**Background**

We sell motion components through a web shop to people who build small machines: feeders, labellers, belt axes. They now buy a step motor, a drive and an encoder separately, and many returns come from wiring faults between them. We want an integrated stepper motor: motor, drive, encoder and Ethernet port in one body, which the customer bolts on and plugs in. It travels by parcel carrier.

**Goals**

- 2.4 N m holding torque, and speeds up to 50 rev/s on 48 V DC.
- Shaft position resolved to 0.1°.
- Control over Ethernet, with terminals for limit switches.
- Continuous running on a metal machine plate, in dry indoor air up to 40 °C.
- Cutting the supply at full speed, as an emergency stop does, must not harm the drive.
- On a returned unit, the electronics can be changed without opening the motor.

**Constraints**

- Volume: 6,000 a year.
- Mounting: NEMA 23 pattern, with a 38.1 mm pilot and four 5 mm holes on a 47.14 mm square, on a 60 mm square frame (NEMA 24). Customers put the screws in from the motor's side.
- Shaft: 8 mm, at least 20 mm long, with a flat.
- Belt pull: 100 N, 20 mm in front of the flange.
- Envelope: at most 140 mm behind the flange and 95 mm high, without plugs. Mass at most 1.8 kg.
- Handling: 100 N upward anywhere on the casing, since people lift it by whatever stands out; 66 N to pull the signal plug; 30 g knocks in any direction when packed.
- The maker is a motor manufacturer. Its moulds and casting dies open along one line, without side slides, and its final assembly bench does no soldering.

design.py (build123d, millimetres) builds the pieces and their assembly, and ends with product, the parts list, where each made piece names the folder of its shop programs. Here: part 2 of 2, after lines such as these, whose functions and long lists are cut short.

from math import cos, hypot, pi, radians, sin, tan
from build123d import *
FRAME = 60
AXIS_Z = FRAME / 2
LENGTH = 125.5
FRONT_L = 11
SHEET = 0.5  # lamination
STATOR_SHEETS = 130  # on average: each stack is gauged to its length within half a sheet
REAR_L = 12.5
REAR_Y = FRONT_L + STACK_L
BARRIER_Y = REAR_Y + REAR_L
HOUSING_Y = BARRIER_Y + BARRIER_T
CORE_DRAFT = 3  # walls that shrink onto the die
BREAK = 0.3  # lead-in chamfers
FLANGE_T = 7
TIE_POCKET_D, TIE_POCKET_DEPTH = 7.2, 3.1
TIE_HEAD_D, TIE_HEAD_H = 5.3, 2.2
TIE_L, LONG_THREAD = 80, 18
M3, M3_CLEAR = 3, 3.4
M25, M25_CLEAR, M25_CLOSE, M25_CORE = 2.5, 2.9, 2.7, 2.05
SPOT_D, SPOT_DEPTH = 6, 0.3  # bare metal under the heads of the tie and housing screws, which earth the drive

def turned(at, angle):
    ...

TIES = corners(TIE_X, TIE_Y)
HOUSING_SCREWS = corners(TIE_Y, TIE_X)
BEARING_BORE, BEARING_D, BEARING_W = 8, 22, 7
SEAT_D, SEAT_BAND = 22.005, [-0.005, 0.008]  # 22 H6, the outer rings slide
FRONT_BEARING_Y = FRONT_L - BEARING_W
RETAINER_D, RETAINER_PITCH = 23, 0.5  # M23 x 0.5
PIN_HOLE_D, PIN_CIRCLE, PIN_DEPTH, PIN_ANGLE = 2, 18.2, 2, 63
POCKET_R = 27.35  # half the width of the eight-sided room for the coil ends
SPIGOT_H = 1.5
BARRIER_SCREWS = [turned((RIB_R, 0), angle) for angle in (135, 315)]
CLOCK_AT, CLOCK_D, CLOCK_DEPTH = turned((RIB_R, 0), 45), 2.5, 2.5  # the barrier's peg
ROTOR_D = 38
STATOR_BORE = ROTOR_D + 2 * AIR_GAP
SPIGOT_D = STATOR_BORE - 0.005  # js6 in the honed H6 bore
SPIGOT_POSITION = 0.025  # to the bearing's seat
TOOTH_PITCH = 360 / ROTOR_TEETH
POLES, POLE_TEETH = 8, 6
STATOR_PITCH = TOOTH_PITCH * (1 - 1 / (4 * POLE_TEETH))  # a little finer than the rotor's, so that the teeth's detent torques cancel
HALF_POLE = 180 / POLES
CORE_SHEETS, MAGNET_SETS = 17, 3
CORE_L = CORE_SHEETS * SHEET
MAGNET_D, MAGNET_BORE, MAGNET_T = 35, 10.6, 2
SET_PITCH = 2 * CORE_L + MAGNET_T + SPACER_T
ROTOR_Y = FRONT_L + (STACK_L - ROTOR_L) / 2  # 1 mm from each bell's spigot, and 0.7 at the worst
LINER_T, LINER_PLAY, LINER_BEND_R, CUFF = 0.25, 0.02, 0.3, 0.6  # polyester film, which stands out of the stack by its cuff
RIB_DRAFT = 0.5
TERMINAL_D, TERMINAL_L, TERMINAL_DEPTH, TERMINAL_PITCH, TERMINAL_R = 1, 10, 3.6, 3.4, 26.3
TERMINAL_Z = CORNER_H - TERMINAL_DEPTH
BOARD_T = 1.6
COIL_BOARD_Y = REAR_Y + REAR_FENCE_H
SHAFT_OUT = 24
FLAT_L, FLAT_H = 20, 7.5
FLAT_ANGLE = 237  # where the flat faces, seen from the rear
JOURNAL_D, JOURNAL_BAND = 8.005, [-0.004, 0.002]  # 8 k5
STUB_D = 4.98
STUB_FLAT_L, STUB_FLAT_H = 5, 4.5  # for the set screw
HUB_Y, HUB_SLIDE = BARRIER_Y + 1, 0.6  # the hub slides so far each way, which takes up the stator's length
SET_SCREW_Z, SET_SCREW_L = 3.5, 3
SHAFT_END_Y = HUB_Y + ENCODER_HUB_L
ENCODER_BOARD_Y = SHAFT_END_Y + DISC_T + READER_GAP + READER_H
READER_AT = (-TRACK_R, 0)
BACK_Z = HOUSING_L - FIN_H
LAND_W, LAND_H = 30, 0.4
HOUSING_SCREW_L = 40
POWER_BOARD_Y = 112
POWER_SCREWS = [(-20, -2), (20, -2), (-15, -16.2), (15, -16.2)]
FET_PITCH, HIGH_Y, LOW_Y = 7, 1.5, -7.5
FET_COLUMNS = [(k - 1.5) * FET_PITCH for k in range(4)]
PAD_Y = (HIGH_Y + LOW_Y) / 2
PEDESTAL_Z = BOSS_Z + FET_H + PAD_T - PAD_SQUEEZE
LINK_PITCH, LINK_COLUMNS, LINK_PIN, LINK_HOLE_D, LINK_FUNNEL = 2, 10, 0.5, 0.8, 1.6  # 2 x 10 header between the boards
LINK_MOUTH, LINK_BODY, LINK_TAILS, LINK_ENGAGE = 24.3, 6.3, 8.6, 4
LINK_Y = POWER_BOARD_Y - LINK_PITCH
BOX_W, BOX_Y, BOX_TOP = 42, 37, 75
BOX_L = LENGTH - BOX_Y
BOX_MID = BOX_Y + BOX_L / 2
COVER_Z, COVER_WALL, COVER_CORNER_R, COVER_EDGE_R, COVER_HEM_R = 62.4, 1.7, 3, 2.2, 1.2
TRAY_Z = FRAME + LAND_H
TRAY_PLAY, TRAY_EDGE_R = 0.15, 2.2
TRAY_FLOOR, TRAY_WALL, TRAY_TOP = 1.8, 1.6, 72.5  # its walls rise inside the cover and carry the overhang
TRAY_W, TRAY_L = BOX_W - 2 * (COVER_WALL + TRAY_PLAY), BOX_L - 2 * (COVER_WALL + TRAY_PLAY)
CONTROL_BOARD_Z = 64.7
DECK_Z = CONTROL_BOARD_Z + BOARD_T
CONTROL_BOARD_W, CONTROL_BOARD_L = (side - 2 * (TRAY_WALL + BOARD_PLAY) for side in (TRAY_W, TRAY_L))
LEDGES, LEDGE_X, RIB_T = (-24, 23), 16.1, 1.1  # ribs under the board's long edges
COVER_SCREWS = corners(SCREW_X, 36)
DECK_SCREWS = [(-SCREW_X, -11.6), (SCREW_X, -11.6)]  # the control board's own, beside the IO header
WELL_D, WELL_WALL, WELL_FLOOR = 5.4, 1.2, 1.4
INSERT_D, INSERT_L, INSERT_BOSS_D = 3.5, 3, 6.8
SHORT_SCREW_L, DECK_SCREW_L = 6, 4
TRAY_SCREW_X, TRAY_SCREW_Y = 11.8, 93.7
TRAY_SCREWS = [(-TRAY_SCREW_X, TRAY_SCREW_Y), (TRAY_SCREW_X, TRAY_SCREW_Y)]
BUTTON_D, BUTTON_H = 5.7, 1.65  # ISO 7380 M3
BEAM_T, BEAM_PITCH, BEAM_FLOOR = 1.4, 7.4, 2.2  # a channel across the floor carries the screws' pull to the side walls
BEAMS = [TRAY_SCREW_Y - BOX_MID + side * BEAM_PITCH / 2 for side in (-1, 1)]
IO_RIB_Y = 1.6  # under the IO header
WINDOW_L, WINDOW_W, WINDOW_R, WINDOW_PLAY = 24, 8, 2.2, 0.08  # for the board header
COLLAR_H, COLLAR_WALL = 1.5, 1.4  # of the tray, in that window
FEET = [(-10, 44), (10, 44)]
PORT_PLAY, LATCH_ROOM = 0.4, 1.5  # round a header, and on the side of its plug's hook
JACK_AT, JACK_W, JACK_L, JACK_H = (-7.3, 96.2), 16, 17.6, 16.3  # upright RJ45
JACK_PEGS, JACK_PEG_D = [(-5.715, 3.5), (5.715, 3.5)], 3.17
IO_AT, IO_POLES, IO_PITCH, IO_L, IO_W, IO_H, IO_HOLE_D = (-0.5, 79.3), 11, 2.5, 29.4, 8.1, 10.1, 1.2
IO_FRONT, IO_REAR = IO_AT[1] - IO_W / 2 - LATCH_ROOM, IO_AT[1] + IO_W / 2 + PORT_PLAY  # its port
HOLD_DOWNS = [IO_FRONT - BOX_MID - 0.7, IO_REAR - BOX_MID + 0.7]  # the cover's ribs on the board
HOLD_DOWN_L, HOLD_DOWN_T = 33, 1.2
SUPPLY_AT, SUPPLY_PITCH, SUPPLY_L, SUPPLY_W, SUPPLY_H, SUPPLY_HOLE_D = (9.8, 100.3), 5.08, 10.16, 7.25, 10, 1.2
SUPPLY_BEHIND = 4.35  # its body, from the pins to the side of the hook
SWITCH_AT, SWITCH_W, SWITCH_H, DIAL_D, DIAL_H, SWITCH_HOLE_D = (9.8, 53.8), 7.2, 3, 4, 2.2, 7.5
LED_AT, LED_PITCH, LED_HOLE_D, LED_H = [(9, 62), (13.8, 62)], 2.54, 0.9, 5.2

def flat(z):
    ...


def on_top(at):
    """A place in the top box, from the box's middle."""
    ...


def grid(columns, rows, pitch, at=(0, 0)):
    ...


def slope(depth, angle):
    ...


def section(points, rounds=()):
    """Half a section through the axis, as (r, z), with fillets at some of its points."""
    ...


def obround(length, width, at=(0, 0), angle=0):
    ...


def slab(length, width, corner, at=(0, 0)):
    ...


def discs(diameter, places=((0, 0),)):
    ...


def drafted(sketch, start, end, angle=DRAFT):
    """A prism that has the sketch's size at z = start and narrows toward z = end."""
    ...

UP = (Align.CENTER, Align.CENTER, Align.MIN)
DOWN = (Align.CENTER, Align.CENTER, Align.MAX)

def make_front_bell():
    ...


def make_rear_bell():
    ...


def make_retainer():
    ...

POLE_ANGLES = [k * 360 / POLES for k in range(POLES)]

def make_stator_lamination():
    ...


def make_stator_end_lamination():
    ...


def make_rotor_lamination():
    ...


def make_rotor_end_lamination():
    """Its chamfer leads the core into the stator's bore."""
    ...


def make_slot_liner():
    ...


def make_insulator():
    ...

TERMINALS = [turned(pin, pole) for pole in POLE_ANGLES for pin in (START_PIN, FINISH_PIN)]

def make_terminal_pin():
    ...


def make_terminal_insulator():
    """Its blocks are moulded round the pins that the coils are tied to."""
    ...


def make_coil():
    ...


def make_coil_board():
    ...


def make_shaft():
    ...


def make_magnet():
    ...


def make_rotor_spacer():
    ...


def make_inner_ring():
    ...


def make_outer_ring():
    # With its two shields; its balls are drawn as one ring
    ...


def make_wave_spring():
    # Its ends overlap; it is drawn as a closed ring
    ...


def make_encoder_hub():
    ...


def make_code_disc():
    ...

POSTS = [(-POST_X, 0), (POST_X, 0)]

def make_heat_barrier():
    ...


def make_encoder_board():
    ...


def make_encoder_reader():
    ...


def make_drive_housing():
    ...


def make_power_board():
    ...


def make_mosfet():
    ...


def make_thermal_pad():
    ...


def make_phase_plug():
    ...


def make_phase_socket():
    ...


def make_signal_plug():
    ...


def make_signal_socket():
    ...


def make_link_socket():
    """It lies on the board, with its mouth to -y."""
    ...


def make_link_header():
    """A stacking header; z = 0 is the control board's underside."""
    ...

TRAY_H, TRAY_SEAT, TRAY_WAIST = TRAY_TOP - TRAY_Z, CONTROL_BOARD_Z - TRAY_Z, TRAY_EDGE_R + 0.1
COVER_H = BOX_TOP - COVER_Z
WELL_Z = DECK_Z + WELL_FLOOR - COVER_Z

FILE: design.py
def make_tray():
    link, corner, inside = on_top((0, LINK_Y)), TRAY_EDGE_R + 0.5, TRAY_W / 2 - TRAY_WALL
    with BuildPart() as tray:
        extrude(slab(TRAY_W, TRAY_L, corner), amount=TRAY_WAIST)
        fillet(tray.edges().group_by(Axis.Z)[0], TRAY_EDGE_R)
        add(drafted(slab(TRAY_W, TRAY_L, corner), TRAY_WAIST, TRAY_H))
        with BuildPart(mode=Mode.SUBTRACT) as hollow:
            wall = TRAY_WALL - slope(TRAY_H - TRAY_FLOOR, RIB_DRAFT)
            add(drafted(slab(TRAY_W - 2 * wall, TRAY_L - 2 * wall, corner - wall), TRAY_H, TRAY_FLOOR, RIB_DRAFT))
            fillet(hollow.edges().group_by(Axis.Z)[0], 0.8)
        chamfer(tray.edges().group_by(Axis.Z)[-1], BREAK)
        # bosses for the inserts, tied to the side walls by ribs, and ribs under the board's edges
        add(drafted(discs(INSERT_BOSS_D, COVER_SCREWS + DECK_SCREWS), TRAY_FLOOR, TRAY_SEAT))
        for x, y in COVER_SCREWS + DECK_SCREWS:
            add(drafted(obround(4, RIB_T, ((inside - 1.2) * (1 if x > 0 else -1), y)), TRAY_FLOOR, TRAY_SEAT))
        for y in LEDGES:
            for side in (-1, 1):
                add(drafted(obround(2.4, RIB_T, (side * (LEDGE_X + 1.2), y)), TRAY_FLOOR, TRAY_SEAT))
        extrude(flat(TRAY_SEAT) * discs(INSERT_D, COVER_SCREWS + DECK_SCREWS), amount=-INSERT_L - 0.5, mode=Mode.SUBTRACT)
        # the channel round the screws, and the rib that takes the push on the IO plug
        with Locations((0, TRAY_SCREW_Y - BOX_MID, TRAY_FLOOR)):
            Box(2 * inside + 0.4, BEAM_PITCH, BEAM_FLOOR - TRAY_FLOOR, align=UP)
        for y, thickness in (*[(y, BEAM_T) for y in BEAMS], (IO_RIB_Y, RIB_T)):
            add(drafted(slab(2 * inside + 1.2, thickness, 0.3, (0, y)), TRAY_FLOOR, TRAY_SEAT))
        # a collar that enters the housing's window, and two feet on the stator
        add(drafted(slab(WINDOW_L - 2 * WINDOW_PLAY, WINDOW_W - 2 * WINDOW_PLAY, WINDOW_R, link), 0, -COLLAR_H, CORE_DRAFT))
        add(drafted(slab(WINDOW_L - 2 * COLLAR_WALL, WINDOW_W - 2 * COLLAR_WALL, 0.8, link), TRAY_FLOOR, -COLLAR_H), mode=Mode.SUBTRACT)
        add(drafted(discs(3, [on_top(foot) for foot in FEET]), 0, -LAND_H, 15))
        with Locations(*[on_top(screw) for screw in TRAY_SCREWS]):
            Hole(M3_CLEAR / 2)
    return tray.part


def cover_ports():
    supply_front, supply_rear = SUPPLY_AT[1] + SUPPLY_BEHIND - SUPPLY_W - PORT_PLAY, SUPPLY_AT[1] + SUPPLY_BEHIND + LATCH_ROOM
    with BuildSketch() as ports:
        add(slab(JACK_W + 2 * PORT_PLAY, JACK_L + 2 * PORT_PLAY, 0.5, on_top(JACK_AT)))
        for x, length, front, rear in ((IO_AT[0], IO_L, IO_FRONT, IO_REAR), (SUPPLY_AT[0], SUPPLY_L, supply_front, supply_rear)):
            add(slab(length + 2 * PORT_PLAY, rear - front, 0.5, on_top((x, (front + rear) / 2))))
        add(discs(SWITCH_HOLE_D, [on_top(SWITCH_AT)]))
        add(discs(3 + 2 * PORT_PLAY, [on_top(led) for led in LED_AT]))
    return ports.sketch


def cover_hollow():
    with BuildPart() as hollow:
        add(drafted(slab(BOX_W - 2 * COVER_WALL + 0.1, BOX_L - 2 * COVER_WALL + 0.1, COVER_CORNER_R - COVER_WALL + 0.2), 0, COVER_H - COVER_WALL))
        fillet(hollow.edges().group_by(Axis.Z)[-1], 0.8)
    return hollow.part


def make_cover():
    with BuildPart() as cover:
        add(drafted(slab(BOX_W, BOX_L, COVER_CORNER_R), COVER_HEM_R, COVER_H))
        extrude(flat(COVER_HEM_R) * slab(BOX_W, BOX_L, COVER_CORNER_R), amount=-COVER_HEM_R)
        fillet(cover.edges().group_by(Axis.Z)[-1], COVER_EDGE_R)
        fillet(cover.edges().group_by(Axis.Z)[0], COVER_HEM_R - 0.05)
        add(cover_hollow(), mode=Mode.SUBTRACT)
        # wells for the screws, which stand on the board
        top = COVER_H - COVER_WALL
        add(drafted(discs(WELL_D + 2 * WELL_WALL + 0.2, COVER_SCREWS), top, DECK_Z - COVER_Z))
        add(drafted(discs(WELL_D + 0.2, COVER_SCREWS), COVER_H, WELL_Z), mode=Mode.SUBTRACT)
        with Locations(*COVER_SCREWS):
            Hole(M25_CLEAR / 2)
        # ribs that hold the board down on both sides of the IO header as its plug is pulled
        for y in HOLD_DOWNS:
            add(drafted(obround(HOLD_DOWN_L, HOLD_DOWN_T, (0, y)), top, DECK_Z - COVER_Z, RIB_DRAFT))
        extrude(flat(COVER_H) * cover_ports(), amount=-COVER_WALL, mode=Mode.SUBTRACT)
    return cover.part


IO_PINS = grid(IO_POLES, 1, IO_PITCH)
SUPPLY_PINS = grid(2, 1, SUPPLY_PITCH)
LED_PINS = grid(2, 1, LED_PITCH)


def make_control_board():
    holes = [(IO_AT, IO_PINS, IO_HOLE_D), (SUPPLY_AT, SUPPLY_PINS, SUPPLY_HOLE_D), (JACK_AT, JACK_PEGS, JACK_PEG_D), ((0, LINK_Y), grid(LINK_COLUMNS, 2, LINK_PITCH), LINK_HOLE_D),
             *[(led, LED_PINS, LED_HOLE_D) for led in LED_AT]]
    with BuildPart() as board:
        extrude(slab(CONTROL_BOARD_W, CONTROL_BOARD_L, COVER_CORNER_R), amount=BOARD_T)
        with Locations(*COVER_SCREWS, *DECK_SCREWS):
            Hole(M25_CLEAR / 2)
        for at, pins, diameter in holes:
            with Locations(on_top(at)), Locations(*pins):
                Hole(diameter / 2)
    return board.part


def make_network_jack():
    """Shielded, with its mouth up: RJ45 to IEC 60603-7, 11.9 x 6.85 with the latch's two steps, which face the free cover behind it."""
    with BuildPart() as jack:
        Box(JACK_W, JACK_L, JACK_H, align=UP)
        fillet(jack.edges().filter_by(Axis.Z), 0.4)
        with BuildSketch(flat(JACK_H)):
            with Locations((0, -3)):
                for width, depth in ((11.9, 6.85), (6.3, 8.6), (4.1, 10.2)):
                    Rectangle(width, depth, align=(Align.CENTER, Align.MIN))
        extrude(amount=-12.5, mode=Mode.SUBTRACT)
        with Locations(*[(x, -3, 4) for x, _ in grid(8, 1, 1.02)]):
            Box(0.45, 1, 8, align=(Align.CENTER, Align.MIN, Align.MIN))  # contacts
        with Locations((0, 0, JACK_H)):
            Box(6.3, JACK_L, 0.6, mode=Mode.SUBTRACT)  # the shield is cut back at the latch and across from it
        with Locations(*JACK_PEGS):
            Cylinder(JACK_PEG_D / 2 - 0.05, BOARD_T + 1, align=DOWN)
    return jack.part


def pin_header(length, width, height, behind, pins, pin):
    """A shrouded header for a screw or spring plug, keyed by a hollow beside each pin. The plug's hook goes over the wall at y = behind."""
    middle = behind - width / 2
    with BuildPart() as header:
        with Locations((0, middle)):
            Box(length, width, height, align=UP)
        with BuildSketch(flat(height)):
            with Locations((0, middle + 0.2)):
                Rectangle(length - 1.4, width - 2.8)
            with Locations(*[(x, behind - width + 1.6) for x, _ in pins]):
                Circle(0.9)
        extrude(amount=2.5 - height, mode=Mode.SUBTRACT)
        with Locations((0, behind, height - 2)):
            Box(length - 1.4, 0.8, 1.5, align=DOWN, mode=Mode.SUBTRACT)  # the hook's catch
        with Locations(*[(x, y, height - 2) for x, y in pins]):
            Box(pin, pin, height - 2 + BOARD_T + 1.8, align=DOWN)
    return header.part


def make_io_header():
    return pin_header(IO_L, IO_W, IO_H, IO_W / 2, IO_PINS, 0.8)


def make_supply_header():
    return pin_header(SUPPLY_L, SUPPLY_W, SUPPLY_H, SUPPLY_BEHIND, SUPPLY_PINS, 0.8)


def make_address_switch():
    with BuildPart() as switch:
        Box(SWITCH_W, SWITCH_W, SWITCH_H, align=UP)
        with Locations(*grid(1, 3, 2.54)):
            Box(SWITCH_W + 2.8, 0.6, 0.2, align=UP)
        with Locations((0, 0, SWITCH_H)):
            Cylinder(DIAL_D / 2 + 0.03, SWITCH_H - 1, align=DOWN, mode=Mode.SUBTRACT)
            with PolarLocations(DIAL_D / 2 + 0.8, 16):
                Box(0.8, 0.2, 0.3, mode=Mode.SUBTRACT)  # one tick for each address
    return switch.part


def make_address_dial():
    with BuildPart() as dial:
        Cylinder(DIAL_D / 2, DIAL_H, align=UP)
        with Locations((0, 0.6, DIAL_H)):
            Box(0.7, DIAL_D - 0.6, 1, align=DOWN, mode=Mode.SUBTRACT)
    return dial.part


def make_led():
    with BuildPart() as led:
        revolve(section([(0, 0), (1.9, 0), (1.9, 1), (1.5, 1), (1.5, LED_H), (0, LED_H)], [(4, 1.4)]), Axis.Z)
        with Locations(*LED_PINS):
            Box(0.5, 0.5, BOX_TOP - LED_H - CONTROL_BOARD_Z + 1, align=DOWN)
    return led.part


# ---------------------------------------------------------------- screws

def pan_screw(thread, length, head, height, point=0.35):
    with BuildPart() as screw:
        revolve(section([(0, -length), (thread / 2 - point, -length), (thread / 2, point - length), (thread / 2, 0), (head / 2, 0), (head / 2, height - 0.3), (head / 4, height), (0, height)],
                        [(5, height / 3)]), Axis.Z)
        with BuildPart(mode=Mode.SUBTRACT):
            with Locations((0, 0, height)):
                Cone(head / 10, head * 0.3, height * 0.7, align=DOWN)
            with BuildSketch(flat(height)):
                Rectangle(head, head / 7)
                Rectangle(head / 7, head)
            extrude(amount=-height, mode=Mode.INTERSECT)
    return screw.part


def make_tie_screw():
    return pan_screw(M3, TIE_L, TIE_HEAD_D, TIE_HEAD_H)


def make_housing_screw():
    return pan_screw(M3, HOUSING_SCREW_L, TIE_HEAD_D, TIE_HEAD_H)


def make_short_screw():
    return pan_screw(M25, SHORT_SCREW_L, 5, 2.1, 0.3)


def make_deck_screw():
    return pan_screw(M25, DECK_SCREW_L, 5, 2.1, 0.3)


def make_tapping_screw():
    return pan_screw(2.2, 6.5, 4.2, 1.8, 0.9)


def make_tray_screw():
    with BuildPart() as screw:
        with BuildSketch(Plane.XZ):
            with BuildLine():
                Polyline((1.15, BUTTON_H), (0, BUTTON_H), (0, -SHORT_SCREW_L), (M3 / 2 - 0.35, -SHORT_SCREW_L), (M3 / 2, 0.35 - SHORT_SCREW_L), (M3 / 2, 0), (BUTTON_D / 2, 0), (BUTTON_D / 2, 0.25))
                RadiusArc((BUTTON_D / 2, 0.25), (1.15, BUTTON_H), -3)
            make_face()
        revolve(axis=Axis.Z)
        with BuildSketch(flat(BUTTON_H)):
            RegularPolygon(0.99, 6, major_radius=False)
        extrude(amount=-1.1, mode=Mode.SUBTRACT)
    return screw.part


def make_set_screw():
    with BuildPart() as screw:
        Cylinder(M3 / 2, SET_SCREW_L, align=DOWN)
        chamfer(screw.edges().group_by(Axis.Z)[0], 0.35)
        with BuildSketch():
            RegularPolygon(0.75, 6, major_radius=False)
        extrude(amount=-1.2, mode=Mode.SUBTRACT)
    return screw.part


def make_insert():
    with BuildPart() as insert:
        Cylinder(INSERT_D / 2, INSERT_L, align=DOWN)
        Hole(M25 / 2)
    return insert.part


# ---------------------------------------------------------------- assembly

def aft(y, at=(0, 0), turn=0):
    """On the axis at station y, with z to the rear; at is counted as seen from the rear."""
    return Location(Plane((-at[0], y, AXIS_Z + at[1]), x_dir=(-1, 0, 0), z_dir=(0, 1, 0))) * Rot(0, 0, turn)


def fore(y, at=(0, 0), turn=0):
    """The same place, with z to the front."""
    return aft(y, at) * Rot(0, 180, 0) * Rot(0, 0, turn)


def top(at, z):
    return Location((*at, z))


if __name__ == "__main__":
    stator_sheet, rotor_sheet, rotor_end = make_stator_lamination(), make_rotor_lamination(), make_rotor_end_lamination()
    liner, terminal_pin, coil, magnet, inner_ring, outer_ring = make_slot_liner(), make_terminal_pin(), make_coil(), make_magnet(), make_inner_ring(), make_outer_ring()
    tie_screw, housing_screw, short_screw, tapping_screw, insert = make_tie_screw(), make_housing_screw(), make_short_screw(), make_tapping_screw(), make_insert()
    spacer, mosfet, tray_screw, deck_screw, led = make_rotor_spacer(), make_mosfet(), make_tray_screw(), make_deck_screw(), make_led()

    # Each set is a north core, a magnet and a south core, so all magnets point the same way; the south cores are turned by half a tooth.
    cores = [(ROTOR_Y + k * SET_PITCH + side * (CORE_L + MAGNET_T), side * TOOTH_PITCH / 2) for k in range(MAGNET_SETS) for side in (0, 1)]
    bearings = [FRONT_BEARING_Y, REAR_Y]
    fets = [(x, y) for x in FET_COLUMNS for y in (HIGH_Y, LOW_Y)]
    wells, deck_screws = ([(x, BOX_MID + y) for x, y in screws] for screws in (COVER_SCREWS, DECK_SCREWS))

    assembly = Compound(children=[
        aft(0) * make_front_bell(),  # Front bell-1
        aft(REAR_Y) * make_rear_bell(),  # Rear bell-1
        aft(0, turn=PIN_ANGLE) * make_retainer(),  # Retainer-1
        *[fore(TIE_POCKET_DEPTH, at, turn) * tie_screw for at, turn in zip(TIES, (35, 55, 45, 70))],  # Tie screw
        *[aft(FRONT_L + k * SHEET) * stator_sheet for k in range(STATOR_SHEETS - 1)],  # Stator lamination
        aft(REAR_Y - SHEET) * make_stator_end_lamination(),  # Stator end lamination-1
        *[aft(FRONT_L - CUFF, turn=pole + HALF_POLE) * liner for pole in POLE_ANGLES],  # Slot liner
        fore(FRONT_L) * make_insulator(),  # Insulator-1
        aft(REAR_Y) * make_terminal_insulator(),  # Terminal insulator-1
        *[aft(REAR_Y + TERMINAL_Z, at) * terminal_pin for at in TERMINALS],  # Terminal pin
        *[aft(REAR_Y, turn=pole) * coil for pole in POLE_ANGLES],  # Coil
        aft(COIL_BOARD_Y) * make_coil_board(),  # Coil board-1
        aft(COIL_BOARD_Y + BOARD_T) * make_phase_plug(),  # Phase plug-1
        aft(0, turn=FLAT_ANGLE) * make_shaft(),  # Shaft-1
        *[aft(y + k * SHEET, turn=turn) * rotor_sheet for y, turn in cores for k in range(CORE_SHEETS - 1)],  # Rotor lamination
        *[aft(y + CORE_L - SHEET, turn=turn) * rotor_end for y, turn in cores],  # Rotor end lamination
        *[aft(y + CORE_L) * magnet for y, _ in cores[::2]],  # Magnet
        *[aft(y + CORE_L) * spacer for y, _ in cores[1:-1:2]],  # Rotor spacer
        *[aft(y) * inner_ring for y in bearings],  # Bearing inner ring
        *[aft(y) * outer_ring for y in bearings],  # Bearing outer ring
        aft(REAR_Y + BEARING_W) * make_wave_spring(),  # Wave spring-1
        aft(BARRIER_Y) * make_heat_barrier(),  # Heat barrier-1
        *[aft(HOUSING_Y, at) * short_screw for at in BARRIER_SCREWS],  # Barrier screw
        aft(HUB_Y) * make_encoder_hub(),  # Encoder hub-1
        top((0, HUB_Y + SET_SCREW_Z), AXIS_Z + STUB_FLAT_H - STUB_D / 2 + SET_SCREW_L) * make_set_screw(),  # Set screw-1
        aft(SHAFT_END_Y) * make_code_disc(),  # Code disc-1
        aft(ENCODER_BOARD_Y) * make_encoder_board(),  # Encoder board-1
        aft(ENCODER_BOARD_Y, READER_AT) * make_encoder_reader(),  # Encoder reader-1
        *[aft(ENCODER_BOARD_Y + BOARD_T, at) * tapping_screw for at in POSTS],  # Encoder screw
        aft(ENCODER_BOARD_Y + BOARD_T) * make_signal_plug(),  # Encoder plug-1
        aft(HOUSING_Y) * make_drive_housing(),  # Drive housing-1
        *[aft(HOUSING_Y + BACK_Z - SPOT_DEPTH, at) * housing_screw for at in HOUSING_SCREWS],  # Housing screw
        fore(HOUSING_Y + PEDESTAL_Z, (0, PAD_Y)) * make_thermal_pad(),  # Thermal pad-1
        aft(POWER_BOARD_Y) * make_power_board(),  # Power board-1
        *[aft(POWER_BOARD_Y + BOARD_T, at) * mosfet for at in fets],  # MOSFET
        *[fore(POWER_BOARD_Y, at) * short_screw for at in POWER_SCREWS],  # Board screw
        fore(POWER_BOARD_Y) * make_phase_socket(),  # Phase socket-1
        fore(POWER_BOARD_Y) * make_signal_socket(),  # Encoder socket-1
        fore(POWER_BOARD_Y, (0, LINK_MOUTH), 180) * make_link_socket(),  # Link socket-1
        top((0, BOX_MID), TRAY_Z) * make_tray(),  # Tray-1
        *[top(at, TRAY_Z + BEAM_FLOOR) * tray_screw for at in TRAY_SCREWS],  # Tray screw
        *[top(at, CONTROL_BOARD_Z) * insert for at in wells + deck_screws],  # Insert
        top((0, BOX_MID), CONTROL_BOARD_Z) * make_control_board(),  # Control board-1
        *[top(at, DECK_Z) * deck_screw for at in deck_screws],  # Deck screw
        top((0, LINK_Y), CONTROL_BOARD_Z) * make_link_header(),  # Link header-1
        top(JACK_AT, DECK_Z) * make_network_jack(),  # Network jack-1
        top(IO_AT, DECK_Z) * Rot(0, 0, 180) * make_io_header(),  # IO header-1
        top(SUPPLY_AT, DECK_Z) * make_supply_header(),  # Supply header-1
        top(SWITCH_AT, DECK_Z) * make_address_switch(),  # Address switch-1
        top(SWITCH_AT, DECK_Z + 1) * make_address_dial(),  # Address dial-1
        top(LED_AT[0], BOX_TOP - LED_H) * led,  # Green LED-1
        top(LED_AT[1], BOX_TOP - LED_H) * led,  # Red LED-1
        top((0, BOX_MID), COVER_Z) * make_cover(),  # Cover-1
        *[top(at, DECK_Z + WELL_FLOOR) * short_screw for at in wells],  # Cover screw
    ])

    def copies(name, count):
        return [f"{name}-{k + 1}" for k in range(count)]

    def put(names, way, travel):
        return {"put": [names] if isinstance(names, str) else names, "from": way, "travel": travel}

    def long_screw(length, finish):
        return {"bought": f"long cross-recessed pan head screw for motors, M3 x {length}, class 8.8", "material": "bolt steel 23MnB4", "finish": finish,
                "threads": [{"male": True, "d": M3, "pitch": 0.5, "from": [0, 0, LONG_THREAD - length], "to": [0, 0, -length]}]}

    def fit(diameter, z, size, angle=0, **more):
        return {"at": [*turned((0, diameter / 2), angle), z], "size": size, **more}

    def bell_fits(face, spigot, seat, hole):
        """Levels of the face on the stator, of the spigot and of the bearing's seat, and the hole that clocks the bell."""
        return {"datums": [[0, (FRAME / 2 + POCKET_R) / 2, face], [0, SEAT_D / 2, seat], hole],
                "features": [fit(SEAT_D, seat, SEAT_BAND), fit(SPIGOT_D, spigot, "js6", position=SPIGOT_POSITION)]}

    def stacked(sheets):
        """A stack, built from its last sheet on."""
        return [{"put": [sheets[-1]]}] + [put(sheet, FRONT, 2) for sheet in sheets[-2::-1]]

    FRONT, REAR, ABOVE, BELOW = [0, -1, 0], [0, 1, 0], [0, 0, 1], [0, 0, -1]
    stator = copies("Stator lamination", STATOR_SHEETS - 1) + ["Stator end lamination-1"]
    terminals, inserts = copies("Terminal pin", len(TERMINALS)), copies("Insert", len(wells + deck_screws))
    rotor_sheets = copies("Rotor lamination", len(cores) * (CORE_SHEETS - 1))
    core_stacks = [rotor_sheets[k * (CORE_SHEETS - 1):(k + 1) * (CORE_SHEETS - 1)] + [f"Rotor end lamination-{k + 1}"] for k in range(len(cores))]
    between_cores = [f"{'Rotor spacer' if k % 2 else 'Magnet'}-{k // 2 + 1}" for k in range(len(cores) - 1)]
    rotor_steps = [{"put": ["Shaft-1"]}, put(f"@core {len(cores)}", FRONT, 105)]
    for k in range(len(between_cores), 0, -1):
        rotor_steps += [put(between_cores[k - 1], FRONT, 105), put(f"@core {k}", FRONT, 105)]

    steel = "electrical steel M400-50A"

    product = {
        "name": "Integrated NEMA 24 stepper motor drive with encoder and Ethernet",
        "yearly": 6000,
        "pieces": {
            "Front bell": {"folder": "front_bell", "material": "aluminium A380", "finish": "aluminium", "inside": "black paint",
                           "threads": [{"male": False, "d": RETAINER_D, "pitch": RETAINER_PITCH, "from": [0, 0, 0], "to": [0, 0, FRONT_BEARING_Y]}]},
            "Rear bell": {"folder": "rear_bell", "material": "aluminium A380", "finish": "black paint"},
            "Retainer": {"folder": "retainer", "material": "brass C360", "finish": "brass",
                         "threads": [{"male": True, "d": RETAINER_D, "pitch": RETAINER_PITCH, "from": [0, 0, 0], "to": [0, 0, FRONT_BEARING_Y]}]},
            # The sheets are insulated as bought, and only the stack's outside is painted
            "Stator lamination": {"folder": "stator_lamination", "material": steel, "finish": "black paint"},
            "Stator end lamination": {"folder": "stator_end_lamination", "material": steel, "finish": "black paint"},
            "Rotor lamination": {"folder": "rotor_lamination", "material": steel, "finish": "steel"},
            "Rotor end lamination": {"folder": "rotor_end_lamination", "material": steel, "finish": "steel"},
            "Rotor spacer": {"folder": "rotor_spacer", "material": "aluminium 5052-H32", "finish": "aluminium"},
            "Slot liner": {"folder": "slot_liner", "material": "PET", "finish": "white plastic"},  # class B motor film
            "Insulator": {"folder": "insulator", "material": "PA6-GF30", "finish": "white plastic"},
            "Terminal insulator": {"folder": "terminal_insulator", "material": "PA6-GF30", "finish": "white plastic"},
            "Coil": {"folder": "coil", "material": "copper", "finish": "copper", "flexible": True},  # soft enamelled wire as it is wound, and stiff once varnished
            "Coil board": {"folder": "coil_board", "material": "FR4", "finish": "green plastic"},
            "Shaft": {"folder": "shaft", "material": "stainless steel 303", "finish": "stainless steel"},
            "Heat barrier": {"folder": "heat_barrier", "material": "PBT-GF30 V0", "finish": "black plastic"},
            "Encoder hub": {"folder": "encoder_hub", "material": "aluminium 6061-T6", "finish": "aluminium"},
            "Encoder board": {"folder": "encoder_board", "material": "FR4", "finish": "green plastic"},
            "Drive housing": {"folder": "drive_housing", "material": "aluminium A380", "finish": "black paint"},
            "Thermal pad": {"folder": "thermal_pad", "material": "silicone", "finish": "#8fa6c4 rubber"},  # a soft, ceramic-filled gap pad of 2 W/m K
            "Power board": {"folder": "power_board", "material": "FR4", "finish": "green plastic"},
            "Tray": {"folder": "tray", "material": "PBT-GF30 V0", "finish": "black plastic"},
            "Control board": {"folder": "control_board", "material": "FR4", "finish": "green plastic"},
            "Cover": {"folder": "cover", "material": "PC-ABS V0", "finish": "black plastic"},
            "Magnet": {"bought": f"ring magnet NdFeB N38SH {MAGNET_D} x {MAGNET_BORE} x {MAGNET_T}, oriented along its axis, supplied unmagnetised", "finish": "nickel", "grams": 13},
            "Terminal pin": {"bought": f"tinned terminal pin for coil formers, {TERMINAL_D} x {TERMINAL_L}", "material": "brass C260", "finish": "tin", "grams": 0.07},
            "Bearing inner ring": {"bought": "BEARING 608"},  # 608-2Z/C3, which keeps its play on the k5 journal
            "Bearing outer ring": {"bought": "BEARING 608"},
            "Wave spring": {"bought": "wave spring washer for a 608 bearing, 21.8 x 16.2 x 0.3, free height 2.8, 60 N at 1.6", "material": "spring steel", "finish": "blackened steel", "grams": 0.3, "flexible": True},
            "Code disc": {"bought": "reflective code disc, 1000 lines, 28 x 8 x 0.3", "material": "stainless steel 304", "finish": "chrome", "grams": 1.3},
            "Encoder reader": {"bought": "reflective optical encoder reader AEDR-8710, 3.3 V 27 mA", "finish": "black plastic", "grams": 0.1},  # it interpolates; the processor reports 4000 counts a turn
            "MOSFET": {"bought": "MOSFET BSC070N10NS5, 100 V 7 milliohm, TDSON-8, 0.4 W", "finish": "black plastic", "grams": 0.1},
            "Phase socket": {"bought": "upright board socket 1 x 4, 3.96 mm pitch, 10 A a pin", "finish": "black plastic", "grams": 1.5},
            "Phase plug": {"bought": "stacking pin header 1 x 4, 3.96 mm pitch, 10 A a pin", "finish": "black plastic", "grams": 1.4},
            "Encoder socket": {"bought": "upright surface-mount board socket 1 x 6, 2 mm pitch, 2 A a pin", "finish": "black plastic", "grams": 0.3},
            "Encoder plug": {"bought": "stacking pin header 1 x 6, 2 mm pitch, 2 A a pin", "finish": "black plastic", "grams": 0.2},
            "Link socket": {"bought": "right-angle board socket 2 x 10, 2 mm pitch, 3 A a pin", "finish": "black plastic", "grams": 1.2},
            "Link header": {"bought": "stacking pin header 2 x 10, 2 mm pitch, 3 A a pin", "finish": "black plastic", "grams": 1.2},
            "Network jack": {"bought": "upright shielded RJ45 jack with magnetics, 10/100 Mbit, Bel V895-1001-AW", "finish": "dark grey steel", "grams": 5},
            "IO header": {"bought": "terminal header Phoenix MCV 0,5/11-G-2,5, 11 poles, 4 A", "finish": "black plastic", "grams": 2.5},
            "Supply header": {"bought": "terminal header Phoenix MCV 1,5/2-G-5,08, 2 poles, 8 A 250 V", "finish": "green plastic", "grams": 0.9},
            "Address switch": {"bought": "rotary code switch, 16 detents, Nidec SH-7050", "finish": "grey plastic", "grams": 0.3},
            "Address dial": {"bought": "rotary code switch, 16 detents, Nidec SH-7050", "finish": "white plastic", "grams": 0.1},
            "Green LED": {"bought": "green 3 mm LED with long leads, 2 V 20 mA", "finish": "green plastic", "grams": 0.1},
            "Red LED": {"bought": "red 3 mm LED with long leads, 2 V 20 mA", "finish": "red plastic", "grams": 0.1},
            # The screws in metal have a locking patch, and retainer and set screw go in with thread locker; their names leave that out
            "Tie screw": long_screw(TIE_L, "zinc steel"),
            "Housing screw": long_screw(HOUSING_SCREW_L, "zinc steel"),
            "Board screw": {"bought": f"ISO7045 M2.5x{SHORT_SCREW_L}"},
            "Barrier screw": {"bought": f"ISO7045 M2.5x{SHORT_SCREW_L}"},
            "Deck screw": {"bought": f"ISO7045 M2.5x{DECK_SCREW_L}"},
            "Tray screw": {"bought": f"ISO7380 M3x{SHORT_SCREW_L}"},
            "Cover screw": {"bought": f"ISO7045 M2.5x{SHORT_SCREW_L}", "finish": "blackened steel"},
            "Encoder screw": {"bought": "TAPPING 2.2x6.5"},

            "Set screw": {"bought": f"ISO4026 M3x{SET_SCREW_L}"},
            "Insert": {"bought": f"INSERT M2.5x{INSERT_L}"},
        },
        # The magnets pull the rotor toward the nearer side of the air gap, so all that centres it is held close.
        # The front journal's grip in its bearing holds the rotor against a push on the shaft.
        "tolerances": {
            "Front bell": bell_fits(FRONT_L, FRONT_L + SPIGOT_H / 2, FRONT_L - BEARING_W / 2, [*TIES[0], FLANGE_T]),
            "Rear bell": bell_fits(0, -SPIGOT_H / 2, BEARING_W / 2, [*CLOCK_AT, REAR_L - CLOCK_DEPTH / 2]),
            **{name: {"features": [fit(STATOR_BORE, SHEET / 2, "H6", STATOR_PITCH / 2)]} for name in ("Stator lamination", "Stator end lamination")},
            **{name: {"features": [fit(ROTOR_D, (SHEET - BREAK) / 2, "h6")]} for name in ("Rotor lamination", "Rotor end lamination")},
            "Shaft": {"features": [fit(JOURNAL_D, y + BEARING_W / 2, JOURNAL_BAND) for y in bearings]},
        },
        "bodies": {
            "frame": ["Front bell-1"],
            "rotor": ["Shaft-1", *[sheet for stack in core_stacks for sheet in stack], *between_cores, *copies("Bearing inner ring", 2), "Encoder hub-1", "Set screw-1", "Code disc-1"],
            "dial": ["Address dial-1"],
        },
        "joins": [
            *[[a, b, "crimp"] for stack in (stator, *core_stacks) for a, b in zip(stack, stack[1:])],  # each sheet's pegs are pressed into the next one
            *[[sheet, "Shaft-1", "press"] for stack in core_stacks for sheet in stack],
            *[[name, sheet, "glue"] for k, name in enumerate(between_cores) for sheet in (core_stacks[k][-1], core_stacks[k + 1][0])],
            *[[name, "Shaft-1", "press"] for name in copies("Bearing inner ring", 2)],
            *[[name, spool, "glue"] for name in copies("Coil", POLES) for spool in ("Insulator-1", "Terminal insulator-1")],  # wound on tight, and varnished
            *[["Terminal insulator-1", name, "overmould"] for name in terminals],
            *[[name, other, "solder"] for k, name in enumerate(terminals) for other in (f"Coil-{k // 2 + 1}", "Coil board-1")],
            ["Phase plug-1", "Coil board-1", "solder"],
            ["Code disc-1", "Encoder hub-1", "glue"],
            ["Thermal pad-1", "Drive housing-1", "glue"],  # it clings by its own tack, and peels off
            *[[name, "Encoder board-1", "solder"] for name in ("Encoder reader-1", "Encoder plug-1")],
            *[[name, "Power board-1", "solder"] for name in (*copies("MOSFET", len(fets)), "Phase socket-1", "Link socket-1", "Encoder socket-1")],
            *[[name, "Control board-1", "solder"] for name in ("Link header-1", "Network jack-1", "IO header-1", "Supply header-1", "Address switch-1", "Green LED-1", "Red LED-1")],
            *[[name, "Tray-1", "press"] for name in inserts],  # knurled and set hot; the hole is drawn as it is afterwards
        ],
        "joints": [
            {"name": "shaft", "type": "hinge", "on": "frame", "moves": "rotor", "at": [0, FRONT_L, AXIS_Z], "axis": [0, 1, 0]},
            {"name": "address", "type": "hinge", "on": "frame", "moves": "dial", "at": [*SWITCH_AT, DECK_Z], "axis": [0, 0, 1], "holds_by": ["Address switch-1", "Address dial-1"]},
        ],
        "drives": [{"joint": "shaft", "by": ["Stator lamination-20", "Rotor lamination-16"], "rated": 2.4, "peak": 2.4, "speed": 50 * 360, "brake": False}],
        # Rails: VM, 12 to 70 V from the supply header through a slow 6.3 A fuse, reaches the power board on four pins of the link header and returns on five.
        # On the control board a step-down makes 5 V 0.3 A (50 mA of it for the user, through a resettable fuse), and from that 3.3 V 0.25 A for processor and network.
        # On the power board a step-down makes 11 V 0.1 A for the gate drivers, and from that 3.3 V 40 mA for the encoder and the current amplifiers.
        # Motor: two H-bridges, 6 A peak a phase, by the phase socket and plug (10 A) to the coil board.
        # Encoder: 3.3 V, return, A, B and a thermistor by the encoder plug to the power board, and on by the link header to the processor.
        # Step and direction, an outside encoder or limit switches go to the isolated inputs of the IO header. There is no holding brake or fan.
        # Stop: the machine's stop button cuts VM outside. Above 75 V the processor's comparator turns all four low sides on, until VM is back at 72 V:
        # the shorted winding, whose inductance holds it to about 4 A, then takes the rotor's energy. The bus has 188 uF, and a 5 kW clamp that stays under 90 V at 6 A.
        # A large inertia that is to stop along a ramp needs a clamp on the supply outside.
        # Heat: the winding loses 11.5 W cold and 16 W hot at 6 A, and a quarter of that at rest, where the current is halved. The processor cuts the current back when
        # the bridges, the encoder or its own die reach 85 C, or the winding's resistance shows 120 C. Running without pause needs the flange on a metal plate.
        # Earth: the machine's bolts, the bare flange face, spot faces, tie screws, rear bell, housing screws, spot faces, drive housing.
        # The circuit meets the housing and the jack's shield only through capacitors and a bleeder.
        # The boards plug straight into each other and the rotor carries no current, so the robot has no loose lead.
        "cables": [],
        "order": [
            {"group": "coil board", "steps": [{"put": ["Coil board-1"]}, put("Phase plug-1", REAR, 5)]},
            {"group": "terminals", "steps": [{"put": ["Terminal insulator-1"]}, put(terminals, REAR, 10)]},  # it leaves the mould with its pins in place
            # The terminal insulator's key goes to one of the stack's four flats, which is then the top.
            {"group": "stator", "steps": [*stacked(stator), put(copies("Slot liner", POLES), FRONT, 70), put("Insulator-1", FRONT, 10), put("@terminals", REAR, 10),
                                          *[{"put": [name], "in_place": "wound"} for name in copies("Coil", POLES)], put("@coil board", REAR, 10)]},
            *[{"group": f"core {k + 1}", "steps": stacked(stack)} for k, stack in enumerate(core_stacks)],
            {"group": "front end", "steps": [{"put": ["Front bell-1"]}, put(["Bearing inner ring-1", "Bearing outer ring-1"], FRONT, 15), put("Retainer-1", FRONT, 10)]},
            # A comb in the press holds each core's teeth at their angle. The magnets are still blank as the rotor is ground, washed and put in.
            # For the front end the shaft's rear end stands on the anvil, and a sleeve presses on the inner ring through the retainer's bore, so the balls carry nothing.
            {"group": "rotor", "steps": [*rotor_steps, put(["Bearing inner ring-2", "Bearing outer ring-2"], REAR, 25), put("@front end", FRONT, 45)]},
            {"group": "disc", "steps": [{"put": ["Encoder hub-1"]}, put("Code disc-1", REAR, 5)]},
            {"group": "reader", "steps": [{"put": ["Encoder board-1"]}, put("Encoder reader-1", FRONT, 5), put("Encoder plug-1", REAR, 5)]},
            {"group": "power stage", "steps": [{"put": ["Power board-1"]}, put(copies("MOSFET", len(fets)), REAR, 5), put(["Phase socket-1", "Link socket-1", "Encoder socket-1"], FRONT, 10)]},
            {"group": "drive", "steps": [{"put": ["Drive housing-1"]}, put("Thermal pad-1", FRONT, 35), put("@power stage", FRONT, 35), put(copies("Board screw", len(POWER_SCREWS)), FRONT, 35)]},
            {"group": "tray", "steps": [{"put": ["Tray-1"]}, put(inserts, ABOVE, 10)]},
            {"group": "controller", "steps": [{"put": ["Control board-1"]}, put(["Address switch-1", "Address dial-1"], ABOVE, 10),
                                              put(["Network jack-1", "IO header-1", "Supply header-1", "Green LED-1", "Red LED-1"], ABOVE, 15), put("Link header-1", BELOW, 10)]},
            {"put": ["Rear bell-1"]},
            put("Wave spring-1", FRONT, 15),
            put("@stator", FRONT, 40),
            put("@rotor", FRONT, 100),
            # After this step the closed motor is magnetised along its axis, by one pulse in a solenoid.
            put(copies("Tie screw", 4), FRONT, 90),
            put("Heat barrier-1", REAR, 25),
            put(copies("Barrier screw", len(BARRIER_SCREWS)), REAR, 20),
            # A bridge gauge that stands on the barrier's two posts holds the hub at the reader's gap while the set screw is tightened on its flat.
            put("@disc", REAR, 15),
            put("Set screw-1", ABOVE, 35),
            put("@reader", REAR, 10),
            put(copies("Encoder screw", 2), REAR, 10),
            put("@drive", REAR, 30),
            put(copies("Housing screw", 4), REAR, 50),
            put("@tray", ABOVE, 10),
            put(copies("Tray screw", 2), ABOVE, 15),
            put("@controller", ABOVE, 25),
            put(copies("Deck screw", len(DECK_SCREWS)), ABOVE, 15),
            put("Cover-1", ABOVE, 25),
            put(copies("Cover screw", 4), ABOVE, 20),
        ],
        "show": [
            {"light": True, "seconds": 0.5},
            {"move": {"shaft": 90}, "seconds": 0.8},
            {"move": {"shaft": 180}, "seconds": 0.8},
            {"move": {"shaft": -180}, "seconds": 1.4},
            {"move": {"shaft": 720}, "seconds": 2.5, "steady": True},
        ],
        "spec": {"grams": 1590, "size": [FRAME, LENGTH + SHAFT_OUT, None], "volts": 48, "watts": 190, "mates": [["Front bell-1", "NEMA 23"]],
                 "loads": [{"joint": "shaft", "newton_metres": 2.4}, {"on": "Shaft-1", "newtons": 100, "way": BELOW, "at": [0, -FLAT_L, AXIS_Z]},  # a belt's pull
                           {"on": "Cover-1", "newtons": 100, "way": ABOVE, "at": [0, BOX_Y + COVER_CORNER_R, BOX_TOP]},  # a hand that lifts it by the cover's nose
                           {"on": "IO header-1", "newtons": 66, "way": ABOVE}]},  # its plug is pulled
    }
